We're adding a rotor to our bench microcentrifuge: a fixed-angle one for twelve ordinary 1.5 or 2 mL tubes, with a lid. It's for labs that do a lot of spin-column preps. The filter column keeps the tube's cap from closing, so the caps stand open during the run and need shelter from the wind. We'd make about 1,000 a year. It should sell as a mid-priced accessory, so cost counts, but not above safety.

The motor tops out at 15,000 rpm and I want at least 14,000 x g at the tube tips, with 4 g in every place. Tubes are 10.8 mm in diameter with 13 x 1.2 mm rims, and 39 to 40.6 mm long overall. The chamber takes 150 mm in diameter and 65 mm in height with the lid on. Keep it under 450 g with lid and empty tubes, or it spins up too slowly. Balance to G6.3. The shaft is fixed: an 8 mm guide, a 70° cone with a 13 mm wide end, a 3 mm cross pin 17 mm long with its centre 2 mm below that end, and an M6 thread in the shaft end, 20 mm above it. Spills mustn't run down into the hub.

The lid goes on and off many times a day with one gloved hand: under 15 N on, under 25 N off, no rattle, and it mustn't come away if someone picks at its edge. Somebody will yank it, so the grip should survive 80 N. People want to see the tubes through it. It works from -10 to +40 °C, gets washed with detergent, and should take 20 autoclave cycles at up to 118 °C.

The designer's answer:

**What 15,000 rpm asks**

1. *Radius.* The speed is 1,571 rad/s. For 14,000 x g the sample must sit at 14,000 x 9.81 / 1,571² = 56 mm or more. I put the bores' outermost point at 62 mm. The inside of a tube's tip then lies near 60 mm, at about 15,000 x g.

2. *Load.* Four grams at 62 mm pull with 0.004 x 1,571² x 0.062 = 610 N. Twelve such loads put 12 x 610 / 2π = 1,165 N of hoop tension into the body. G6.3 allows an offset of 6.3 / 1,571 = 0.004 mm.

**Where the tubes go**

3. *45° to the axis.* At 60° and the same tip radius, the recesses for neighbouring rims would be only 0.9 mm apart. At 30° the body grows about 5 mm taller, and the mouths reach out to 45 mm, leaving no room for open caps inside the collar. At 45°, with mouths centred on a 32.5 mm radius, the recesses are 3.5 mm apart.

4. *Bores.* They are Ø11.1 x 39.5 mm with round bottoms. The longest tube reaches 39.4 mm below its rim, so every tube hangs by its rim on a Ø13.5 spot face.

5. *Collar.* A wall 2.5 mm thick at the top rises 22 mm above the mouths' centres and shelters the caps. A cap turned about 60° aside fits inside it.

**A body that carries mostly itself**

6. *Polypropylene, solid.* The body is about 312 cm³: 0.28 kg in polypropylene, 0.87 kg in aluminium. Aluminium is stronger, but would need more than half its volume pocketed out to meet the mass limit, and suffers from salty spills. Polypropylene resists them. Cut through a bore, the section is about 1,030 mm², so the tubes add only 1,165 / 1,030 = 1.1 MPa. The body's own mass matters more: a free ring at the 68 mm skirt would see 905 x 107² = 10 MPa. I keep the ring round the bores solid, with 5.9 mm outside their ends, and hollow the underside by only 4.5 mm.

7. *Turned and milled.* A mould would need twelve slanted cores whose axes cross, and the thick ring would hold voids that upset the balance. At 1,000 a year, rod stock wins. The collar's edge stays 25 mm from each bore's axis, which leaves room for the tool holder.

**A hub the plastic can grow away from**

8. *Metal clamp path.* Tightening an M6 screw to 3 N m gives about 3 / (0.2 x 0.006) = 2,500 N. Polypropylene would creep under that. So the screw presses on an aluminium hub head, whose spigot seats on an aluminium sleeve, which sits on the shaft's cone. The body is outside this path.

9. *Pins in radial slots.* The sleeve is 0.05 mm oversize in the body's Ø16 bore. At an estimated 12 MPa that bore grows by 12 / 1,500 x 16 = 0.13 mm and lets go. Three Ø4 pins in the flange stand in radial slots 3.95 mm wide, so they drive and centre the body as it grows. A keyway would notch the bore where stress is high.

10. *One O-ring, two jobs.* It sits between the head's recess and a sloping boss on the floor, squeezed by about 18%. It presses the body onto the flange and keeps spills in the bowl out of the hub.

**A lid that lets go only by its knob**

11. *Lid.* It is clear polysulfone, because acrylic softens in the autoclave. The wall is 2 mm. A dish 13 mm deep brings the latch down to the hub and sinks the knob below the lid's crown.

12. *Latch.* A screwed knob is secure but slow, and can be left loose. A bayonet would notch the collar. A plain snap resists a pull on the rim no more than one on the knob. I choose a ball clutch: a spring presses a cage with three Ø2.5 balls down into a 45° cone, round a stud on the tie-down screw. Lifting the lid by its rim wedges the balls tighter; lifting the knob raises the cage and frees them.

13. *Stud.* Its head is Ø4.5, and the seated balls reach 0.5 mm under it. They grip a neck with an 8° taper, which takes up height errors. Pulled by its rim, the lid rises about 0.26 mm before the balls meet the head's 32° back.

14. *Spring.* With 0.6 mm wire and three active coils the rate is 2.15 N/mm: 3.9 N at rest, 8.2 N after the full 2 mm lift. At top speed the balls pull outward with 3 x 0.063 g x 1,571² x 3 mm = 1.4 N, a third of the spring's 4.5 N with the lid on.

**Making**

- Rotor body: turned from stress-relieved rod, bores cut on an indexing angle plate.
- Hub sleeve and head: turned 7075-T6, anodised; the sleeve's cone and body seat in one chucking.
- Lid: injection moulded through a gate in the centre hole, which is then reamed; annealed.
- Lid bush and tie-down screw: turned 17-4PH, age-hardened because balls press on them.
- Cage, neck, knob, nut: turned 303. The cage's holes get a PTFE film so the balls move freely.
- Spring: coiled stainless wire.
- Bought: pins, balls, O-ring, PTFE washer, tubes.

**Assembly**

1. Press the pins into the sleeve, and the sleeve into the body from below.
2. Lay in the O-ring, screw on the hub head until its spigot seats, and lock it with epoxy.
3. Balance on a master shaft.
4. Put the balls in the cage and the cage in the bush; add the spring, then press in the neck.
5. Support the cage from below and press on the knob.
6. Fit the bush through the lid with washer and nut; lock with epoxy.
7. Try the latch, then spin with dummy loads.

**Check against the brief**

- Twelve tubes of 39 to 40.6 mm: met, with only 0.1 mm under the longest, so the bores' depth must be held closely.
- 14,000 x g: met, about 15,000 at the tip, and 14,700 in the shortest tube.
- 15,000 rpm with 4 g a place: to be tested. I estimate peaks of 14 to 17 MPa at the hub bore, mouth edges and slot ends, half to two thirds of yield. That is high for a plastic under repeated load, so the body needs an expiry date, which isn't marked in the model yet. A date won't stop a burst: before release, the centrifuge's closed chamber must be shown to hold the pieces at 15,000 rpm, and start-stop runs of autoclaved bodies at -10 and +40 °C must set the date.
- Chamber: met, Ø136 x 56 mm in Ø150 x 65 mm.
- Mass: met, about 375 g against 450 g.
- G6.3: to be tested on each rotor, also with its lid on, as step 3 balances only body and hub.
- Shaft: met, with a Ø8 bore, a 70° cone 13 mm wide, a 20 x 3.2 mm slot for the pin and about 8 mm of M6 engaged. The 35° half angle releases dry up to a friction of 0.7.
- Open caps: they fit at rest if turned aside; a cap pointing outward must bend at its hinge. At speed a cap pulls outward with about 10,000 times its weight, so spins with open caps must show that the hinges hold. Room for the filter columns is to be tested, as I drew only the tubes.
- Spills: to be tested. The bowl is sealed by the O-ring, but the screw's head seals only metal to metal. If that leaks, the head needs a seal ring, which the model lacks.
- One gloved hand: to be tried, with about 20 mm free round the knob and 5 mm under its rim.
- Lid on under 15 N: to be tested, estimated 7 N dry.
- Lid off under 25 N: missed at the worst. I estimate 18 N dry, but up to 36 N after a hard closing press and 20 K of warming. With the PTFE worn off, the latch could jam. Before release, the angles of neck and cone and the cage's material must change so that the lid lets go under 25 N even when the latch is worn, and still holds when picked at by its edge. The model still has the latch described above, without these changes.
- No rattle, and safe against picking at the edge: to be tested, as the grip depends on friction.
- 80 N on the knob: to be tested, chiefly the knurled press fits.
- Visible tubes: met, as the lid is clear and the latch covers only its middle 21 mm.
- -10 to +40 °C: to be tested, since polypropylene turns brittle in the cold.
- Washing and 20 autoclave cycles: to be tested. Bleach attacks the hub and strong solvents craze the lid.
- Mid price: not costed; the turned parts and the lid's mould must be priced before release.

The lid has no gasket, so the rotor doesn't contain aerosols.

design.py (build123d, millimetres) builds the pieces and their assembly, and ends with product, the parts list, where each made piece names the folder of its shop programs. Its other words: bodies: what moves as one, the first standing still; joins: how the copies of a body hold; joints: a tree, each at 0 in the pose drawn; after: joints that move first; loose: taken away before the rest moves; stops: copies that meet at the end of a range; followers: pushed along until they touch; springs: their two ends; order: each copy with the way it comes from, and how far; show: about six seconds of the product at work; stands: false if it is held, hung or bolted down; mounted: what a wall, door or bench holds; spins: how it spins; tube: a soft hose that may be pinched shut; prop: only held or worked on; part_of: the larger machine; yearly: how many are made in a year; spec: the ratings, loads, sizes and flows of such a product.

FILE: design.py
"""Fixed-angle microcentrifuge rotor for twelve 1.5 or 2 mL tubes, with a lid that snaps onto the tie-down screw."""
from math import cos, radians, sin, tan

from build123d import *


STEEL, HARD_STEEL, SPRING_WIRE, ALUMINIUM = "stainless steel 303", "stainless steel 17-4PH", "stainless spring steel 301", "aluminium 7075-T6"
BREAK, ROUND, DRILL_POINT = 0.3, 0.5, 118
PLAY, RELIEF_DEPTH = 0.1, 0.75  # on the diameter of a slip fit; of a thread relief, in pitches

# Rotor body
SKIRT_D, SKIRT_LOW, SKIRT_HIGH, SKIRT_EDGE_R = 136, 5, 11, 3
COLLAR_D, COLLAR_FOOT_D, COLLAR_BORE, COLLAR_TOP, COLLAR_EDGE_R, BLEND_R = 98, 100, 93, 54, 0.6, 10
FLOOR_Z, FLOOR_D, FLOOR_R, LEDGE_Z = 22, 55, 4, 37.5
PLACES, FIRST_PLACE, BORE_ANGLE, MOUTH_RADIUS, MOUTH_Z = 12, 102.5, 45, 32.5, 32
BORE_D, BORE_DEPTH, BORE_LEAD = 11.1, 39.5, 0.5
RIM_SEAT_D, BAND_RISE = 13.5, 0.2  # a spot face for the tube's rim, a little under the conical band
HOLLOW_D, HOLLOW_Z, HOLLOW_R, HUB_SEAT_D = 92, 4.5, 5, 16
BOSS_D, BOSS_TOP_D, BOSS_SLOPE = 26, 18, 30  # the floor swells under the hub head, where its hoop stress is highest

# Hub
HEAD_D, HEAD_H, HEAD_TOP_D, HEAD_HOLE = 28.5, 7.5, 21, 10
SHAFT_D, SLEEVE_TOP = 8, 28
CONE_D, CONE_ANGLE = 13, 70  # seat for the motor shaft's cone, steep enough to let go when dry
DRIVE_L, DRIVE_W, DRIVE_H = 20, 3.2, 2.5  # slot for the 3 mm cross pin of the motor shaft
HUB_THREAD, HUB_PITCH, HUB_RELIEF, SHOULDER_Z = 12, 1, 2, 15
HUB_FLANGE_D, HUB_FOOT_Z, HUB_PRESS = 39, 0.5, 0.05
PINS, PIN_D, PIN_L, PIN_CIRCLE, PIN_PRESS = 3, 4, 8, 32, 0.02
SLOT_L, SLOT_DEPTH, SLOT_R = 5, 4.7, 1  # the pins stand tight in radial slots, so they drive and centre the body however far it grows
RING_BORE, RING_CORD, RECESS_DEPTH = 21.5, 2.5, 2.3  # the O-ring is squeezed by 18%: it seals the bowl and presses the body on the flange
HEAD_GAP = 0.5  # room for body and O-ring to swell in the autoclave
HEAD_TOP = FLOOR_Z + HEAD_H

# Lid; z = 0 is the face that lies on the collar
LID_D, LID_WALL, LID_EDGE_R, DISH_D, DISH_DEPTH, DISH_SLOPE, DISH_R, CROWN_R = 98, 2, 1, 36, 11, 38, 8, 25
LIP_D, LIP_H, LIP_WALL, LIP_ROOT_R, LID_DRAFT = 92.2, 2, 1.4, 0.8, 3
LID_HOLE = 14.1

# Latch; z = 0 is the underside of the bush's flange. The knob carries a cage of three balls, which a spring presses down into the bush's cone.
# Pushed on or pulled off by its knob, the balls spread over the stud and move up the cone; pulled by its rim, the lid wedges them tighter.
FLANGE_D, FLANGE_H, FLANGE_R, NECK_FOOT_D, NECK_SUNK = 21, 3.2, 1, 12.5, 0.4
NECK_D, NECK_TOP, NECK_R = 8, 6.2, 1.2
KNOB_D, KNOB_TOP, KNOB_CROWN, KNOB_CROWN_R, KNOB_FLAT_D, KNOB_RIM = 15.5, 10, 0.6, 15, 9, 1.1
KNOB_HUB_D, KNOB_FOOT, KNOB_UNDER = 10, 6.4, 7.5
DOME_D, DOME_RISE = 4.4, 1.2
BUSH_THREAD, BUSH_PITCH, BUSH_L, BUSH_SPIGOT_L, BUSH_RELIEF, BUSH_NOSE_L = 14, 0.75, 9, 1, 1.5, 2.5
BUSH_BORE, BUSH_CONE, BUSH_HOLE, BUSH_LEDGE, BUSH_LEAD = 10.1, 45, 5.8, 0.8, 0.5
NUT_D, NUT_H, KEY_HOLE, KEY_CIRCLE, WASHER_D, WASHER_H = 20, 3, 1.5, 17, 20, 0.5
CAGE_D, CAGE_TOP, STEM_D, SOCKET_D, SOCKET_DEPTH, SOCKET_LEAD, LIFT = 7, -1.1, 4.8, 4.6, 6.4, 0.6, 2
CAGE_COLLAR_D = 8.5  # roofs the balls over their whole travel
NECK_BORE, NECK_HOLE, NECK_ROOF = 6.4, 5, 0.8
LATCH_PRESS, LATCH_KNURL = 0.03, 0.1  # the neck's foot and the stem's end are knurled
BALLS, BALL_D, BALL_Z, BALL_HOLE, BALL_SLANT, BALL_HOLE_TIP, BALL_DROP = 3, 2.5, -4.8, 2.6, 10, 1.4, 0.1
BALL_REST, BALL_LOCKED = 2.75, 3  # radius of the balls' centres off the stud, and on it, where they hold the cage off its ledge
WIRE, SPRING_D, COILS, SPRING_FREE, SHEAR_MODULUS = 0.6, 6.2, 3, 8.3, 70000
CAGE_FOOT, NECK_FOOT, SPRING_L = BUSH_LEDGE - BUSH_L, CAGE_TOP + LIFT, NECK_TOP - NECK_ROOF - CAGE_TOP

# Tie-down screw, which goes into the motor shaft and carries the lid's stud; z = 0 bears on the hub head
TIE_THREAD, TIE_PITCH, TIE_L, TIE_RELIEF, TIE_AF, TIE_H, TIE_BEVEL, PILOT_L = 6, 1, 15, 2, 16, 4, 1, 4.5
STUD_D, STUD_LAND, STUD_TIP_D, STUD_NOSE, NECK_BELOW, COVE_R = 4.5, 0.2, 3, 25, 1.9, 0.5
STUD_TAPER, NECK_ABOVE = 8, 0.3  # the balls grip a tapered neck, which takes up errors in height and lets go easily
STUD_BACK = 32  # a little closer to upright than the bush's cone, so the balls lock under the head by friction if the lid lifts

# Standard 1.5 mL tube with its cap open; z = 0 is the underside of the rim
TUBE_D, TUBE_L, TUBE_WALL, TUBE_CONE, TUBE_TIP_D, TUBE_TIP_R, RIM_D, RIM_H = 10.8, 40.5, 0.9, 18, 4, 1.8, 13, 1.2
NOTCH_W, NOTCH_PITCH, NOTCHES = 1.2, 34, 9
STRAP_W, STRAP_T, HINGE_X, CAP_X, CAP_RISE, CAP_SWING = 4.5, 0.5, 7.5, 13.5, 19, 60
CAP_D, CAP_T, TAB_L, TAB_W, TAB_R, TAB_TAPER, PLUG_H, PLUG_WALL = 13, 1, 9.5, 9, 2, 16, 3.5, 0.7

LID_LEAN, LID_BEARING, LID_RADIUS = 36.5, -18, 84.8
TIE_BEARING, TIE_RADIUS = 90, 85
LID_CLEAR, TIE_CLEAR, TUBE_OUT = 65, 55, 40  # how far a hand takes each away
LID_SNAP = 4.5  # over its last travel the lid is pressed onto the stud


def slope(angle):
    return tan(radians(angle))


def section(corners):
    """A half section from its corners: (radius, z), or (radius, z, fillet)."""
    with BuildSketch(mode=Mode.PRIVATE) as sketch:
        Polygon(*[c[:2] for c in corners], align=None)
        for r, z, radius in (c for c in corners if len(c) == 3):
            fillet(sketch.vertices().sort_by_distance((r, z, 0))[0], radius)
    return sketch.sketch


def drill_tip(d):
    return d / 2 / slope(DRILL_POINT / 2)


def drilled(d, depth):
    """The room that a drill leaves, from z = 0 upward."""
    with BuildPart(mode=Mode.PRIVATE) as hole:
        with BuildSketch(Plane.XZ):
            Polygon((0, 0), (d / 2, 0), (d / 2, depth), (0, depth + drill_tip(d)), align=None)
        revolve(axis=Axis.Z)
    return hole.part


MOUTHS = [Rot(0, 0, FIRST_PLACE + k * 360 / PLACES) * Pos(MOUTH_RADIUS, 0, MOUTH_Z) * Rot(0, -BORE_ANGLE, 0) for k in range(PLACES)]
BODY_RIM = [(SKIRT_D / 2 - SKIRT_LOW, 0, SKIRT_EDGE_R), (SKIRT_D / 2, SKIRT_LOW, SKIRT_EDGE_R)]
BODY_SKIRT = [(SKIRT_D / 2, SKIRT_HIGH, SKIRT_EDGE_R), (COLLAR_FOOT_D / 2, SKIRT_HIGH + (SKIRT_D - COLLAR_FOOT_D) / 2, BLEND_R),
              (COLLAR_D / 2, COLLAR_TOP, COLLAR_EDGE_R)]
BAND_SHIFT, BOSS_TOP = MOUTH_RADIUS - MOUTH_Z - BAND_RISE, FLOOR_Z + (BOSS_D - BOSS_TOP_D) / 2 * slope(BOSS_SLOPE)
BODY_BOWL = [(COLLAR_BORE / 2, COLLAR_TOP, COLLAR_EDGE_R), (COLLAR_BORE / 2, LEDGE_Z, ROUND), (LEDGE_Z + BAND_SHIFT, LEDGE_Z),
             (FLOOR_D / 2, FLOOR_D / 2 - BAND_SHIFT)]
BODY_FLOOR = [(FLOOR_D / 2, FLOOR_Z, FLOOR_R), (BOSS_D / 2, FLOOR_Z, FLOOR_R), (BOSS_TOP_D / 2, BOSS_TOP), (HUB_SEAT_D / 2, BOSS_TOP)]
BODY_HOLLOW = [(HUB_SEAT_D / 2, HOLLOW_Z + ROUND), (HUB_SEAT_D / 2 + ROUND, HOLLOW_Z),
               (HOLLOW_D / 2 - HOLLOW_Z, HOLLOW_Z, HOLLOW_R), (HOLLOW_D / 2, 0, SKIRT_EDGE_R)]
PIN_PLACES, SLOT_W = [Rot(0, 0, k * 360 / PINS) * Pos(PIN_CIRCLE / 2, 0, HUB_FOOT_Z) for k in range(PINS)], PIN_D - HUB_PRESS


def make_rotor_body():
    with BuildPart(mode=Mode.PRIVATE) as bore:
        with BuildSketch(Plane.XZ):
            with BuildLine():
                wall = Polyline((0, -BORE_DEPTH), (0, 2 * BORE_LEAD), (RIM_SEAT_D / 2, 2 * BORE_LEAD), (RIM_SEAT_D / 2, 0),
                                (BORE_D / 2 + BORE_LEAD, 0), (BORE_D / 2, -BORE_LEAD), (BORE_D / 2, BORE_D / 2 - BORE_DEPTH))
                RadiusArc(wall @ 1, wall @ 0, BORE_D / 2)
            make_face()
        revolve(axis=Axis.Z)
    with BuildPart(mode=Mode.PRIVATE) as slot:
        with BuildSketch():
            SlotOverall(SLOT_L, SLOT_W)
        extrude(amount=HOLLOW_Z + SLOT_DEPTH - HUB_FOOT_Z)
        fillet(slot.edges().group_by(Axis.Z)[-1], SLOT_R)
    with BuildPart() as body:
        with BuildSketch(Plane.XZ):
            add(section([*BODY_RIM, *BODY_SKIRT, *BODY_BOWL, *BODY_FLOOR, *BODY_HOLLOW]))
        revolve(axis=Axis.Z)
        with Locations(*MOUTHS):
            add(bore.part, mode=Mode.SUBTRACT)
        with Locations(*PIN_PLACES):
            add(slot.part, mode=Mode.SUBTRACT)
    return body.part


SEAT_R, HUB_ROOT_R, CONE_Z = (HUB_SEAT_D + HUB_PRESS) / 2, HUB_THREAD / 2 - RELIEF_DEPTH * HUB_PITCH, HUB_FOOT_Z + DRIVE_H
SLEEVE_CONE = [(SHAFT_D / 2, CONE_Z + (CONE_D - SHAFT_D) / 2 / slope(CONE_ANGLE / 2)), (CONE_D / 2, CONE_Z),
               (CONE_D / 2, HUB_FOOT_Z + BREAK), (CONE_D / 2 + BREAK, HUB_FOOT_Z)]
SLEEVE_FLANGE = [(HUB_FLANGE_D / 2 - BREAK, HUB_FOOT_Z), (HUB_FLANGE_D / 2, HUB_FOOT_Z + BREAK)]
SLEEVE_SEAT = [(HUB_FLANGE_D / 2, HOLLOW_Z - BREAK), (HUB_FLANGE_D / 2 - BREAK, HOLLOW_Z), (SEAT_R, HOLLOW_Z),
               (SEAT_R, SHOULDER_Z - 2 * BREAK), (SEAT_R - BREAK, SHOULDER_Z)]
SLEEVE_THREAD = [(HUB_THREAD / 2, SHOULDER_Z), (HUB_THREAD / 2, SLEEVE_TOP - RELIEF_DEPTH * HUB_PITCH), (HUB_ROOT_R, SLEEVE_TOP)]


def make_hub_sleeve():
    with BuildPart() as sleeve:
        with BuildSketch(Plane.XZ):
            add(section([*SLEEVE_CONE, *SLEEVE_FLANGE, *SLEEVE_SEAT, *SLEEVE_THREAD, (SHAFT_D / 2 + BREAK, SLEEVE_TOP), (SHAFT_D / 2, SLEEVE_TOP - BREAK)]))
            with Locations((HUB_ROOT_R, SHOULDER_Z)):
                Rectangle(HUB_RELIEF, HUB_RELIEF, align=Align.MIN, mode=Mode.SUBTRACT)
        revolve(axis=Axis.Z)
        with BuildSketch(Plane.XY.offset(HUB_FOOT_Z)):
            SlotOverall(DRIVE_L, DRIVE_W, rotation=90)
        extrude(amount=DRIVE_H, mode=Mode.SUBTRACT)
        with Locations(*PIN_PLACES):
            Hole((PIN_D - PIN_PRESS) / 2)
    return sleeve.part


def make_drive_pin():
    with BuildPart() as pin:
        Cylinder(PIN_D / 2, PIN_L, align=(Align.CENTER, Align.CENTER, Align.MIN))
        chamfer(pin.edges().filter_by(GeomType.CIRCLE), PIN_D / 10)
    return pin.part


# The head's spigot seats on the sleeve's shoulder, so the tie-down clamps through metal
HEAD_RIM_Z, HEAD_CEILING, SPIGOT_R, HEAD_RELIEF_R = FLOOR_Z + HEAD_GAP, SLEEVE_TOP + BREAK, (HUB_SEAT_D - HEAD_GAP) / 2, HUB_THREAD / 2 + BREAK
HEAD_UNDERSIDE = [(SPIGOT_R - BREAK, SHOULDER_Z), (SPIGOT_R, SHOULDER_Z + BREAK), (SPIGOT_R, HEAD_RIM_Z), (HEAD_D / 2, HEAD_RIM_Z)]
HEAD_BEVEL = [(HEAD_D / 2, HEAD_TOP - (HEAD_D - HEAD_TOP_D) / 2), (HEAD_TOP_D / 2, HEAD_TOP)]
RING_Z = HEAD_RIM_Z + RECESS_DEPTH - (BOSS_D - RING_BORE - RING_CORD) / 2  # in the corner of the head's recess


def make_hub_head():
    with BuildPart() as head:
        with BuildSketch(Plane.XZ):
            add(section([*HEAD_UNDERSIDE, *HEAD_BEVEL, (HEAD_HOLE / 2 + BREAK, HEAD_TOP), (HEAD_HOLE / 2, HEAD_TOP - BREAK), (HEAD_HOLE / 2, HEAD_CEILING),
                         (HUB_THREAD / 2, HEAD_CEILING), (HUB_THREAD / 2, SHOULDER_Z + BREAK), (HEAD_RELIEF_R, SHOULDER_Z)]))
            with Locations((HEAD_RELIEF_R, HEAD_CEILING)):
                Rectangle(HUB_RELIEF, HUB_RELIEF, align=Align.MAX, mode=Mode.SUBTRACT)
            with Locations((SPIGOT_R, HEAD_RIM_Z)):  # recess for the body's boss and the O-ring
                Rectangle(BOSS_D / 2 - SPIGOT_R, RECESS_DEPTH, align=Align.MIN, mode=Mode.SUBTRACT)
        revolve(axis=Axis.Z)
    return head.part


def make_hub_o_ring():
    with BuildPart() as ring:
        Torus((RING_BORE + RING_CORD) / 2, RING_CORD / 2)
    return ring.part


CROWN_X = DISH_D / 2 + (DISH_DEPTH + LID_WALL) / slope(DISH_SLOPE)
WALL_SHIFT, LIP_TAPER = LID_WALL * slope(DISH_SLOPE / 2), LIP_H * slope(LID_DRAFT)
LID_TOP = [(DISH_D / 2, -DISH_DEPTH, DISH_R), (CROWN_X, LID_WALL, CROWN_R), (LID_D / 2 - LID_WALL * slope(LID_DRAFT), LID_WALL, LID_EDGE_R), (LID_D / 2, 0)]
LID_UNDER = [(LIP_D / 2, 0, LIP_ROOT_R), (LIP_D / 2 - LIP_TAPER, -LIP_H, BREAK), (LIP_D / 2 - LIP_WALL + LIP_TAPER, -LIP_H, BREAK),
             (LIP_D / 2 - LIP_WALL, 0, LIP_ROOT_R), (CROWN_X + WALL_SHIFT, 0, CROWN_R - LID_WALL),
             (DISH_D / 2 + WALL_SHIFT, -DISH_DEPTH - LID_WALL, DISH_R + LID_WALL), (0, -DISH_DEPTH - LID_WALL)]


def make_lid():
    with BuildPart() as lid:
        with BuildSketch(Plane.XZ):
            add(section([(0, -DISH_DEPTH), *LID_TOP, *LID_UNDER]))
        revolve(axis=Axis.Z)
        Hole(LID_HOLE / 2)
    return lid.part


BUSH_ROOT_R = BUSH_THREAD / 2 - RELIEF_DEPTH * BUSH_PITCH
BUSH_SHANK = [(BUSH_ROOT_R, -BUSH_L), (BUSH_ROOT_R, BUSH_NOSE_L - BUSH_L), (BUSH_THREAD / 2, BUSH_NOSE_L - BUSH_L + RELIEF_DEPTH * BUSH_PITCH),
              (BUSH_THREAD / 2, 0), (FLANGE_D / 2, 0)]
BUSH_EDGE = (FLANGE_D / 2, FLANGE_H, FLANGE_R)
BALL_R, GUIDE_R = BALL_D / 2, (CAGE_D + PLAY) / 2
CONE_APEX = BALL_Z - (BALL_REST + BALL_R / cos(radians(BUSH_CONE))) / slope(BUSH_CONE)
BUSH_INSIDE = [(NECK_FOOT_D / 2 + BREAK, FLANGE_H), (NECK_FOOT_D / 2, FLANGE_H - BREAK), (NECK_FOOT_D / 2, NECK_FOOT), (BUSH_BORE / 2, NECK_FOOT),
               *[(r, CONE_APEX + r / slope(BUSH_CONE)) for r in (BUSH_BORE / 2, GUIDE_R)], (GUIDE_R, CAGE_FOOT), (BUSH_HOLE / 2, CAGE_FOOT)]


def make_lid_bush():
    with BuildPart() as bush:
        with BuildSketch(Plane.XZ):
            add(section([*BUSH_SHANK, BUSH_EDGE, *BUSH_INSIDE, (BUSH_HOLE / 2, BUSH_LEAD - BUSH_L), (BUSH_HOLE / 2 + BUSH_LEAD, -BUSH_L)]))
            with Locations((BUSH_ROOT_R, -BUSH_SPIGOT_L)):
                Rectangle(BUSH_RELIEF, BUSH_RELIEF, align=(Align.MIN, Align.MAX), mode=Mode.SUBTRACT)
        revolve(axis=Axis.Z)
    return bush.part


KEY_PLACES = [(side * KEY_CIRCLE / 2, 0) for side in (1, -1)]


def make_bush_nut():  # a ring with two holes for a pin spanner
    with BuildPart() as nut:
        with BuildSketch():
            Circle(NUT_D / 2)
            Circle(BUSH_THREAD / 2, mode=Mode.SUBTRACT)
            with Locations(*KEY_PLACES):
                Circle(KEY_HOLE / 2, mode=Mode.SUBTRACT)
        extrude(amount=NUT_H)
    return nut.part


def make_washer():  # spreads the nut's load on the lid
    with BuildPart() as washer:
        with BuildSketch():
            Circle(WASHER_D / 2)
            Circle(LID_HOLE / 2, mode=Mode.SUBTRACT)
        extrude(amount=WASHER_H)
    return washer.part


FOOT_R, FOOT_TOP = (NECK_FOOT_D + LATCH_PRESS) / 2, FLANGE_H - NECK_SUNK
NECK_LEAD = [(FOOT_R - BREAK / 2, NECK_FOOT), (FOOT_R, NECK_FOOT + BREAK)]
NECK_OUTSIDE = [(FOOT_R, FOOT_TOP), (NECK_D / 2, FOOT_TOP, NECK_R), (NECK_D / 2, NECK_TOP - BREAK), (NECK_D / 2 - BREAK, NECK_TOP)]


def make_latch_neck():  # closes the bush, seats the spring and stops the cage
    with BuildPart() as neck:
        with BuildSketch(Plane.XZ):
            add(section([*NECK_LEAD, *NECK_OUTSIDE, (NECK_HOLE / 2, NECK_TOP), (NECK_HOLE / 2, NECK_FOOT)]))
        revolve(axis=Axis.Z)
        with BuildSketch(Plane.XY.offset(NECK_FOOT)):
            Circle(NECK_BORE / 2)
        extrude(amount=NECK_TOP - NECK_ROOF - NECK_FOOT, mode=Mode.SUBTRACT)
    return neck.part


PEG_R, DOME_TOP = (DOME_D + LATCH_PRESS) / 2, KNOB_TOP + DOME_RISE
DOME_R = (PEG_R ** 2 + DOME_RISE ** 2) / (2 * DOME_RISE)
CAGE_NOSE = [(CAGE_D / 2 - BREAK / 2, CAGE_FOOT), (CAGE_D / 2, CAGE_FOOT + BREAK / 2), (CAGE_D / 2, BALL_Z),
             (CAGE_COLLAR_D / 2, BALL_Z + (CAGE_COLLAR_D - CAGE_D) / 2)]
CAGE_OUTSIDE = [(CAGE_COLLAR_D / 2, CAGE_TOP), (STEM_D / 2, CAGE_TOP), (STEM_D / 2, KNOB_FOOT), (PEG_R, KNOB_FOOT), (PEG_R, KNOB_TOP)]
BALL_PLACES = [Rot(0, 0, k * 360 / BALLS) * Pos(BALL_REST, 0, BALL_Z) * Rot(0, BALL_SLANT, 0) for k in range(BALLS)]
BALL_HOLES = [place * Pos(BALL_D, 0, 0) * Rot(0, -90, 0) for place in BALL_PLACES]
BALL_HOLE_DEPTH = BALL_D + BALL_HOLE_TIP - drill_tip(BALL_HOLE)  # the drill's point leaves lips that keep a ball from falling into the socket


def make_ball_cage():  # its stem ends in the dome at the knob's centre; a PTFE film in its holes keeps the balls free
    socket, ball_hole = drilled(SOCKET_D, SOCKET_DEPTH), drilled(BALL_HOLE, BALL_HOLE_DEPTH)
    with BuildPart() as cage:
        with BuildSketch(Plane.XZ):
            with BuildLine():
                side = Polyline((0, DOME_TOP), (0, CAGE_FOOT), *CAGE_NOSE, *CAGE_OUTSIDE)
                RadiusArc(side @ 0, side @ 1, DOME_R)
            make_face()
        revolve(axis=Axis.Z)
        with Locations((0, 0, CAGE_FOOT)):
            add(socket, mode=Mode.SUBTRACT)
        chamfer(cage.edges().group_by(Axis.Z)[0].sort_by(SortBy.RADIUS)[0], SOCKET_LEAD)
        with Locations(*BALL_HOLES):
            add(ball_hole, mode=Mode.SUBTRACT)
    return cage.part


KNOB_EDGE_Z = KNOB_TOP - KNOB_CROWN
KNOB_HUB = [(KNOB_HUB_D / 2 - BREAK, KNOB_FOOT), (KNOB_HUB_D / 2, KNOB_FOOT + BREAK), (KNOB_HUB_D / 2, KNOB_UNDER, ROUND),
            (KNOB_D / 2, KNOB_EDGE_Z - KNOB_RIM, ROUND)]
KNOB_FACE = [(KNOB_D / 2, KNOB_EDGE_Z, ROUND), (KNOB_FLAT_D / 2, KNOB_TOP, KNOB_CROWN_R)]


def make_knob():
    with BuildPart() as knob:
        with BuildSketch(Plane.XZ):
            add(section([*KNOB_HUB, *KNOB_FACE, (DOME_D / 2 + BREAK, KNOB_TOP), (DOME_D / 2, KNOB_TOP - BREAK), (DOME_D / 2, KNOB_FOOT)]))
        revolve(axis=Axis.Z)
    return knob.part


def make_knob_spring():
    with BuildPart() as spring:
        with BuildSketch():
            Circle(SPRING_D / 2)
            Circle(SPRING_D / 2 - WIRE, mode=Mode.SUBTRACT)
        extrude(amount=SPRING_L)
    return spring.part


TIE_ROOT_R, PILOT_R, TIE_CORNER_R = TIE_THREAD / 2 - RELIEF_DEPTH * TIE_PITCH, (SHAFT_D - PLAY / 2) / 2, TIE_AF / 2 / cos(radians(30)) + BREAK
TIE_SHANK = [(TIE_ROOT_R, -TIE_L), (TIE_THREAD / 2, RELIEF_DEPTH * TIE_PITCH - TIE_L), (TIE_THREAD / 2, -PILOT_L),
             (PILOT_R - BREAK, -PILOT_L), (PILOT_R, BREAK - PILOT_L), (PILOT_R, 0), (TIE_CORNER_R, 0)]
TIE_HEAD = [(TIE_CORNER_R, TIE_H - TIE_BEVEL), (TIE_AF / 2 - BREAK, TIE_H), (STUD_D / 2, TIE_H, ROUND)]
LOCK_Z = COLLAR_TOP - DISH_DEPTH - HEAD_TOP + BALL_Z + (BALL_LOCKED - BALL_REST) / slope(BUSH_CONE)  # of the balls, with the lid on the collar
CATCH_R, CATCH_Z = BALL_LOCKED + NECK_ABOVE * slope(STUD_TAPER), LOCK_Z + NECK_ABOVE  # of the balls, where they meet the head's back
TAPER_APEX, BACK_APEX = (CATCH_Z - (CATCH_R - BALL_R / cos(radians(angle))) / slope(angle) for angle in (STUD_TAPER, STUD_BACK))
COVE_Z = (BACK_APEX * slope(STUD_BACK) - TAPER_APEX * slope(STUD_TAPER)) / (slope(STUD_BACK) - slope(STUD_TAPER))
GROOVE_Z, STUD_Z = LOCK_Z - NECK_BELOW, BACK_APEX + STUD_D / 2 / slope(STUD_BACK)
STUD_TOP = STUD_Z + STUD_LAND + (STUD_D - STUD_TIP_D) / 2 / slope(STUD_NOSE)
STUD_GROOVE = [(STUD_D / 2, GROOVE_Z), *[((z - TAPER_APEX) * slope(STUD_TAPER), z, COVE_R) for z in (GROOVE_Z, COVE_Z)], (STUD_D / 2, STUD_Z)]
STUD_HEAD = [(STUD_D / 2, STUD_Z + STUD_LAND), (STUD_TIP_D / 2, STUD_TOP, ROUND), (0, STUD_TOP)]


def make_tie_down_screw():  # its pilot centres it in the hub sleeve
    with BuildPart() as screw:
        with BuildSketch(Plane.XZ):
            add(section([(0, -TIE_L), *TIE_SHANK, *TIE_HEAD, *STUD_GROOVE, *STUD_HEAD]))
            with Locations((TIE_ROOT_R, -PILOT_L)):
                Rectangle(TIE_RELIEF, TIE_RELIEF, align=(Align.MIN, Align.MAX), mode=Mode.SUBTRACT)
        revolve(axis=Axis.Z)
        with BuildSketch():
            RegularPolygon(TIE_AF / 2, 6, major_radius=False)
        extrude(amount=2 * TIE_L, both=True, mode=Mode.INTERSECT)
    return screw.part


def make_latch_ball():
    with BuildPart() as ball:
        Sphere(BALL_R)
    return ball.part


def make_tube():
    tip, inner = RIM_H - TUBE_L, TUBE_D / 2 - TUBE_WALL
    tab_x, tab_y = CAP_X + CAP_D / 2 * sin(radians(TAB_TAPER)), CAP_D / 2 * cos(radians(TAB_TAPER))
    cap_plane = Plane(Pos(HINGE_X, 0, RIM_H) * Rot(0, -CAP_RISE, 0))
    with BuildPart() as tube:
        with BuildSketch(Plane.XZ):
            add(section([(0, tip), (TUBE_TIP_D / 2, tip, TUBE_TIP_R), (TUBE_D / 2, tip + TUBE_CONE), (TUBE_D / 2, 0), (RIM_D / 2, 0), (RIM_D / 2, RIM_H),
                         (inner, RIM_H), (inner, tip + TUBE_CONE), (TUBE_TIP_D / 2 - TUBE_WALL, tip + TUBE_WALL), (0, tip + TUBE_WALL)]))
        revolve(axis=Axis.Z)
        with BuildSketch(Plane.XY.offset(RIM_H)):  # notches round the rim
            with PolarLocations(RIM_D / 2, NOTCHES, 180 - NOTCH_PITCH * (NOTCHES - 1) / 2, NOTCH_PITCH * NOTCHES):
                SlotOverall(2 * NOTCH_W, NOTCH_W)
        extrude(amount=-RIM_H / 2, mode=Mode.SUBTRACT)
        with BuildSketch(Plane.XY.offset(RIM_H)):  # the strap, up to its hinge and beyond it
            with Locations((TUBE_D / 2, 0)):
                Rectangle(HINGE_X + STRAP_T - TUBE_D / 2, STRAP_W, align=(Align.MIN, Align.CENTER))
        extrude(amount=-STRAP_T)
        with BuildSketch(cap_plane):
            Rectangle(CAP_X, STRAP_W, align=(Align.MIN, Align.CENTER))
        extrude(amount=-STRAP_T)
        with BuildSketch(cap_plane) as cap:  # the cap with its thumb tab
            with Locations((CAP_X, 0)):
                Circle(CAP_D / 2)
            Polygon((tab_x, -tab_y), (CAP_X + TAB_L, -TAB_W / 2), (CAP_X + TAB_L, TAB_W / 2), (tab_x, tab_y), align=None)
            fillet(cap.vertices().group_by(Axis.X)[-1], TAB_R)
        extrude(amount=-CAP_T)
        with BuildSketch(cap_plane):  # its plug
            with Locations((CAP_X, 0)):
                Circle(inner)
                Circle(inner - PLUG_WALL, mode=Mode.SUBTRACT)
        extrude(amount=PLUG_H)
        with BuildSketch(cap_plane):  # the tab's rib
            with Locations((CAP_X + inner - PLUG_WALL / 2, 0)):
                Rectangle(TAB_L - inner - PLUG_WALL, PLUG_WALL, align=(Align.MIN, Align.CENTER))
        extrude(amount=STRAP_T)
    return tube.part


def point(place, x=0, y=0, z=0):
    return list((place * Pos(x, y, z)).position)


def way(place, x=0, y=0, z=0):
    return list((place * Pos(x, y, z)).position - place.position)


LID_Z = LID_D / 2 * sin(radians(LID_LEAN))
LID_AT = Rot(0, 0, LID_BEARING) * Pos(LID_RADIUS, 0, LID_Z) * Rot(0, LID_LEAN, 0)
LATCH_AT = LID_AT * Pos(0, 0, -DISH_DEPTH)
BALLS_AT = [LATCH_AT * place for place in BALL_PLACES]
TIE_AT = Rot(0, 0, TIE_BEARING) * Pos(TIE_RADIUS, 0, TIE_AF / 2) * Rot(0, 90, 30)
TUBES_AT = [mouth * Rot(0, 0, -CAP_SWING) for mouth in MOUTHS]  # each hangs by its rim

if __name__ == "__main__":
    pin, ball, tube = make_drive_pin(), make_latch_ball(), make_tube()
    assembly = Compound(children=[
        Location() * make_rotor_body(),  # Rotor body-1
        Location() * make_hub_sleeve(),  # Hub sleeve-1
        *[place * pin for place in PIN_PLACES],  # Drive pin
        Pos(0, 0, RING_Z) * make_hub_o_ring(),  # Hub O-ring-1
        Location() * make_hub_head(),  # Hub head-1
        *[place * tube for place in TUBES_AT],  # Tube
        LID_AT * make_lid(),  # Lid-1
        LATCH_AT * make_lid_bush(),  # Lid bush-1
        LATCH_AT * Pos(0, 0, -LID_WALL - WASHER_H) * make_washer(),  # Washer-1
        LATCH_AT * Pos(0, 0, -LID_WALL - WASHER_H - NUT_H) * make_bush_nut(),  # Bush nut-1
        LATCH_AT * make_ball_cage(),  # Ball cage-1
        *[place * ball for place in BALLS_AT],  # Latch ball
        LATCH_AT * Pos(0, 0, CAGE_TOP) * make_knob_spring(),  # Knob spring-1
        LATCH_AT * make_latch_neck(),  # Latch neck-1
        LATCH_AT * make_knob(),  # Knob-1
        TIE_AT * make_tie_down_screw(),  # Tie-down screw-1
    ])


def thread(male, d, pitch, z0, z1):
    return [{"male": male, "d": d, "pitch": pitch, "from": [0, 0, z0], "to": [0, 0, z1]}]


def carried(name, bearing, radius, z, seat_z, angle, lift, after):
    """A loose piece is lifted from (radius, z), swung upright over the rotor's axis, and lowered to seat_z."""
    side, k = Rot(0, 0, bearing), 1 / (2 * slope(angle / 2))
    return {"name": name, "type": "turn-slide", "on": "rotor", "moves": name, "loose": True, "axis": [0, 0, 1], "about": way(side, y=-1),
            "at": point(side, radius / 2 - k * (seat_z - z), 0, (z + seat_z) / 2 - k * radius),
            "range": {"slide": [0, lift], "turn": [0, angle]}, "after": {f"{name}.slide": lift, **after}}


UP, LATCH_AXIS = [0, 0, 1], way(LATCH_AT, z=1)
BALL_COPIES, TUBE_COPIES = list(enumerate(BALLS_AT, 1)), list(enumerate(TUBES_AT, 1))
RESTING_TUBES, PIN_COPIES = [f"Tube-{n}" for n, _ in TUBE_COPIES[1:]], [f"Drive pin-{n + 1}" for n in range(PINS)]
BALL_TRAVEL = (BUSH_BORE / 2 - BALL_R - BALL_REST) / cos(radians(BALL_SLANT))
BALLS_ON_STUD, BALLS_ON_CONE = ([[f"Latch ball-{n}", copy] for n, _ in BALL_COPIES] for copy in ("Tie-down screw-1", "Lid bush-1"))
LATCH_FOLLOWERS = [*[{"joint": f"ball {n}", "between": pair, "toward": -1} for n, pair in enumerate(BALLS_ON_STUD, 1)],
                   {"joint": "knob", "between": BALLS_ON_CONE[0], "toward": -1}]
LATCH_ROUNDS = 8
SPRING_RATE = SHEAR_MODULUS * WIRE ** 4 / (8 * COILS * (SPRING_D - WIRE) ** 3)
KNOB_CURVE = [[lift, round(SPRING_RATE * (SPRING_FREE - SPRING_L + lift), 1)] for lift in (0, LIFT)]
KNOB_GRIP = {"grip": "Knob-1", "at": point(LATCH_AT, z=KNOB_EDGE_Z - KNOB_RIM / 3), "source": "worked"}
LID_GRIP, LATCH_BY = {"joint": "lid.slide", "hold": "Rotor body-1", **KNOB_GRIP}, ["Knob spring-1", *BALLS_ON_STUD, *BALLS_ON_CONE]
TUBE_GRIP = {"joint": "tube", "grip": "Tube-1", "at": point(TUBES_AT[0] * Pos(HINGE_X, 0, RIM_H) * Rot(0, -CAP_RISE, 0), x=CAP_X),
             "hold": "Rotor body-1", "by": [["Tube-1", "Rotor body-1"]], "source": "worked"}

product = {
    "name": "Fixed-angle microcentrifuge rotor, 12 x 1.5/2 mL",
    "yearly": 1000,
    "part_of": "bench microcentrifuge",
    "pieces": {
        "Rotor body": {"folder": "rotor_body", "material": "PP", "finish": "#d3d0c2 plastic"},
        "Hub sleeve": {"folder": "hub_sleeve", "material": ALUMINIUM, "finish": "#454a5c anodised",
                       "threads": thread(True, HUB_THREAD, HUB_PITCH, SHOULDER_Z + HUB_RELIEF, SLEEVE_TOP)},
        "Hub head": {"folder": "hub_head", "material": ALUMINIUM, "finish": "#17171a anodised",
                     "threads": thread(False, HUB_THREAD, HUB_PITCH, SHOULDER_Z, HEAD_CEILING - HUB_RELIEF)},
        "Drive pin": {"bought": f"ISO2338 {PIN_D}x{PIN_L}", "material": STEEL, "finish": "stainless steel"},
        "Hub O-ring": {"bought": f"ORING {RING_BORE}x{RING_CORD}", "material": "rubber EPDM", "finish": "black rubber"},
        "Tube": {"bought": "microcentrifuge tube 1.5 mL", "material": "PP medical", "finish": "#f4f6fb clear", "grams": 1, "prop": True},
        "Lid": {"folder": "lid", "material": "PSU", "finish": "#e6c28a clear"},
        "Lid bush": {"folder": "lid_bush", "material": HARD_STEEL, "finish": "polished stainless steel",
                     "threads": thread(True, BUSH_THREAD, BUSH_PITCH, BUSH_NOSE_L - BUSH_L, -BUSH_SPIGOT_L - BUSH_RELIEF)},
        "Washer": {"bought": "PTFE washer 14 x 20 x 0.5", "material": "PTFE", "finish": "white plastic"},
        "Bush nut": {"folder": "bush_nut", "material": STEEL, "finish": "stainless steel", "threads": thread(False, BUSH_THREAD, BUSH_PITCH, 0, NUT_H)},
        "Ball cage": {"folder": "ball_cage", "material": STEEL, "finish": "polished stainless steel", "inside": "dark grey ptfe"},
        "Latch ball": {"bought": f"BALL {BALL_D}", "material": "stainless steel 440C", "finish": "stainless steel"},
        "Knob": {"folder": "knob", "material": STEEL, "finish": "polished stainless steel"},
        "Knob spring": {"folder": "knob_spring", "material": SPRING_WIRE, "finish": "stainless steel"},
        "Latch neck": {"folder": "latch_neck", "material": STEEL, "finish": "polished stainless steel"},
        "Tie-down screw": {"folder": "tie_down_screw", "material": HARD_STEEL, "finish": "stainless steel",
                           "threads": thread(True, TIE_THREAD, TIE_PITCH, -TIE_L, -PILOT_L - TIE_RELIEF)},
    },
    "bodies": {
        "rotor": ["Rotor body-1", "Hub sleeve-1", *PIN_COPIES, "Hub O-ring-1", "Hub head-1", *RESTING_TUBES],
        "lid": ["Lid-1", "Lid bush-1", "Washer-1", "Bush nut-1", "Latch neck-1", "Knob spring-1"],
        "knob": ["Knob-1", "Ball cage-1"], "tie-down": ["Tie-down screw-1"], "tube": ["Tube-1"], **{f"ball {n}": [f"Latch ball-{n}"] for n, _ in BALL_COPIES},
    },
    "joins": [["Hub sleeve-1", "Rotor body-1", "press"], *[[copy, "Hub sleeve-1", "press"] for copy in PIN_COPIES],
              ["Latch neck-1", "Lid bush-1", "press"], ["Knob-1", "Ball cage-1", "press"],  # on knurls
              ["Hub head-1", "Hub sleeve-1", "glue"], ["Bush nut-1", "Lid bush-1", "glue"],  # screwed, and locked with epoxy, which doesn't craze the lid
              *[[copy, "Rotor body-1", "rests"] for copy in RESTING_TUBES]],
    "joints": [
        carried("tie-down", TIE_BEARING, TIE_RADIUS, TIE_AF / 2, HEAD_TOP, 90, TIE_CLEAR, {}),
        carried("lid", LID_BEARING, LID_RADIUS, LID_Z, COLLAR_TOP, LID_LEAN, LID_CLEAR, {"tie-down.turn": 90, "lid.turn": LID_LEAN}),
        {"name": "knob", "type": "slide", "on": "lid", "moves": "knob", "at": point(LATCH_AT), "axis": LATCH_AXIS, "range": [0, LIFT]},
        # The balls roll freely in their holes: the stud pushes them out, and the bush's cone drives them in
        *[{"name": f"ball {n}", "type": "slide", "on": "knob", "moves": f"ball {n}", "at": point(place), "axis": way(place, x=1),
           "range": [-BALL_DROP, BALL_TRAVEL], "after": {"knob": LIFT}} for n, place in BALL_COPIES],
        {"name": "tube", "type": "slide", "on": "rotor", "moves": "tube", "at": point(TUBES_AT[0]), "axis": way(TUBES_AT[0], z=1),
         "range": [0, TUBE_OUT], "loose": True},
    ],
    "stops": [{"joint": "knob", "at": 0, "between": ["Ball cage-1", "Lid bush-1"]}, {"joint": "knob", "at": LIFT, "between": ["Ball cage-1", "Latch neck-1"]},
              *[{"joint": f"ball {n}", "at": at, "between": [f"Latch ball-{n}", stop]}
                for n, _ in BALL_COPIES for at, stop in ((-BALL_DROP, "Ball cage-1"), (BALL_TRAVEL, "Lid bush-1"))]],
    # The tie-down screw's stud spreads the balls, which climb the bush's cone and lift the cage against its spring
    "followers": LATCH_FOLLOWERS * LATCH_ROUNDS,
    "springs": [{"copy": "Knob spring-1", "from": ["knob", point(LATCH_AT, z=CAGE_TOP)], "to": ["lid", point(LATCH_AT, z=CAGE_TOP + SPRING_L)]}],
    "spins": {"axis": UP, "at": [0, 0, 0]},  # the centrifuge's motor turns it, and only with screw and lid seated
    "stands": False, "mounted": ["Hub sleeve-1"],  # at work it is screwed down on the motor shaft; off it, it stands on its skirt
    "order": [
        {"put": ["Hub sleeve-1"]},
        {"put": PIN_COPIES, "from": UP, "travel": 10},
        *[{"put": [copy], "from": UP, "travel": 40} for copy in ("Rotor body-1", "Hub O-ring-1", "Hub head-1")],
        *[{"put": [f"Tube-{n}"], "from": way(place, z=1), "travel": TUBE_OUT} for n, place in TUBE_COPIES],
        {"group": "lid", "steps": [
            {"put": ["Ball cage-1"]},
            *[{"put": [f"Latch ball-{n}"], "from": way(place, x=1), "travel": 5} for n, place in BALL_COPIES],
            {"put": ["Lid bush-1"], "from": way(LATCH_AT, z=-1), "travel": 25},
            *[{"put": [copy], "from": LATCH_AXIS, "travel": 20} for copy in ("Knob spring-1", "Latch neck-1", "Knob-1")],
            *[{"put": [copy], "from": way(LATCH_AT, z=-1), "travel": 25} for copy in ("Lid-1", "Washer-1", "Bush nut-1")]]},
        {"put": ["@lid"], "from": UP, "travel": LID_CLEAR},
        {"put": ["Tie-down screw-1"], "from": UP, "travel": TIE_CLEAR},
    ],
    "show": [
        {"move": {"tie-down.slide": TIE_CLEAR, "tube": TUBE_OUT}, "seconds": 0.7},
        {"move": {"tie-down.turn": 90, "tube": 0}, "seconds": 0.7},
        {"move": {"tie-down.slide": 0, "lid.slide": LID_CLEAR / 2}, "seconds": 0.7},
        {"move": {"lid.turn": LID_LEAN}, "seconds": 0.8},
        {"move": {"lid.slide": LID_SNAP}, "seconds": 0.5},
        {"move": {"lid.slide": 0}, "seconds": 0.7},
        {"move": {"spin": 1080}, "seconds": 2.2},
    ],
    "spec": {
        "rpm": 15000, "rcf": 15596, "range_c": [-10, 40], "grams": 375,
        "mates": [["Rotor body-1", "tube 1.5 hole"], ["Rotor body-1", "tube 2 hole"]],
        "wetted": ["Tube-1", "Rotor body-1", "Lid-1"], "meets": ["water", "ethanol", "autoclave"],
        "work": [{"drive": "knob", "by": "finger", "out": "knob", "travel": LIFT}],
        "loads": [{"on": "Rotor body-1", "newtons": 610, "way": way(Rot(0, 0, FIRST_PLACE), x=1), "at": point(MOUTHS[0], BORE_D / 2, 0, -BORE_DEPTH / 2)},
                  {"joint": "knob", "newtons": 80}],
        "acts": [
            {"act": "lift", "mate": "motor shaft", "grip": "Rotor body-1", "at": [0, 0, (LEDGE_Z + COLLAR_TOP) / 2],
             "by": [], "curve": [[0, 3.1], [25, 3.1]], "source": "worked"},
            {"act": "rotor fix", "mate": "motor shaft", "grip": "Tie-down screw-1", "at": point(TIE_AT, z=TIE_H / 2), "hold": "Rotor body-1",
             "by": ["thread in the motor shaft", "cone of the motor shaft"], "curve": [[0, 20], [2850, 20], [2880, 3000]], "source": "worked"},
            {"act": "tube into hole", **TUBE_GRIP, "from": TUBE_OUT, "to": 0, "curve": [[TUBE_OUT, -0.005], [0, -0.005]]},
            {"act": "lower the lid by its knob", **LID_GRIP, "from": LID_CLEAR, "to": LID_SNAP, "by": [], "curve": [[LID_CLEAR, -0.44], [LID_SNAP, -0.44]]},
            {"act": "press the lid onto its stud", **LID_GRIP, "from": LID_SNAP, "to": 0, "by": LATCH_BY,
             "curve": [[LID_SNAP, -0.44], [3.8, -0.44], [3.7, 4.8], [1.8, 7], [1.1, 2.4], [0.4, -0.8], [0, 0.2]]},
            {"act": "lid latch", **LID_GRIP, "from": 0, "to": LID_SNAP, "by": [*LATCH_BY, "wedging left by the closing press"],
             "curve": [[0, 16], [0.1, 7], [0.2, 7], [0.3, 15], [0.4, 18], [1, 7], [1.7, 0.44], [LID_SNAP, 0.44]]},
            {"act": "lift the knob with the lid held", "joint": "knob", **KNOB_GRIP, "from": 0, "to": LIFT, "hold": "Lid-1",
             "by": ["Knob spring-1"], "curve": KNOB_CURVE},
            {"act": "tube from hole", **TUBE_GRIP, "from": 0, "to": TUBE_OUT, "curve": [[0, 0.01], [TUBE_OUT, 0.01]]},
        ],
    },
}
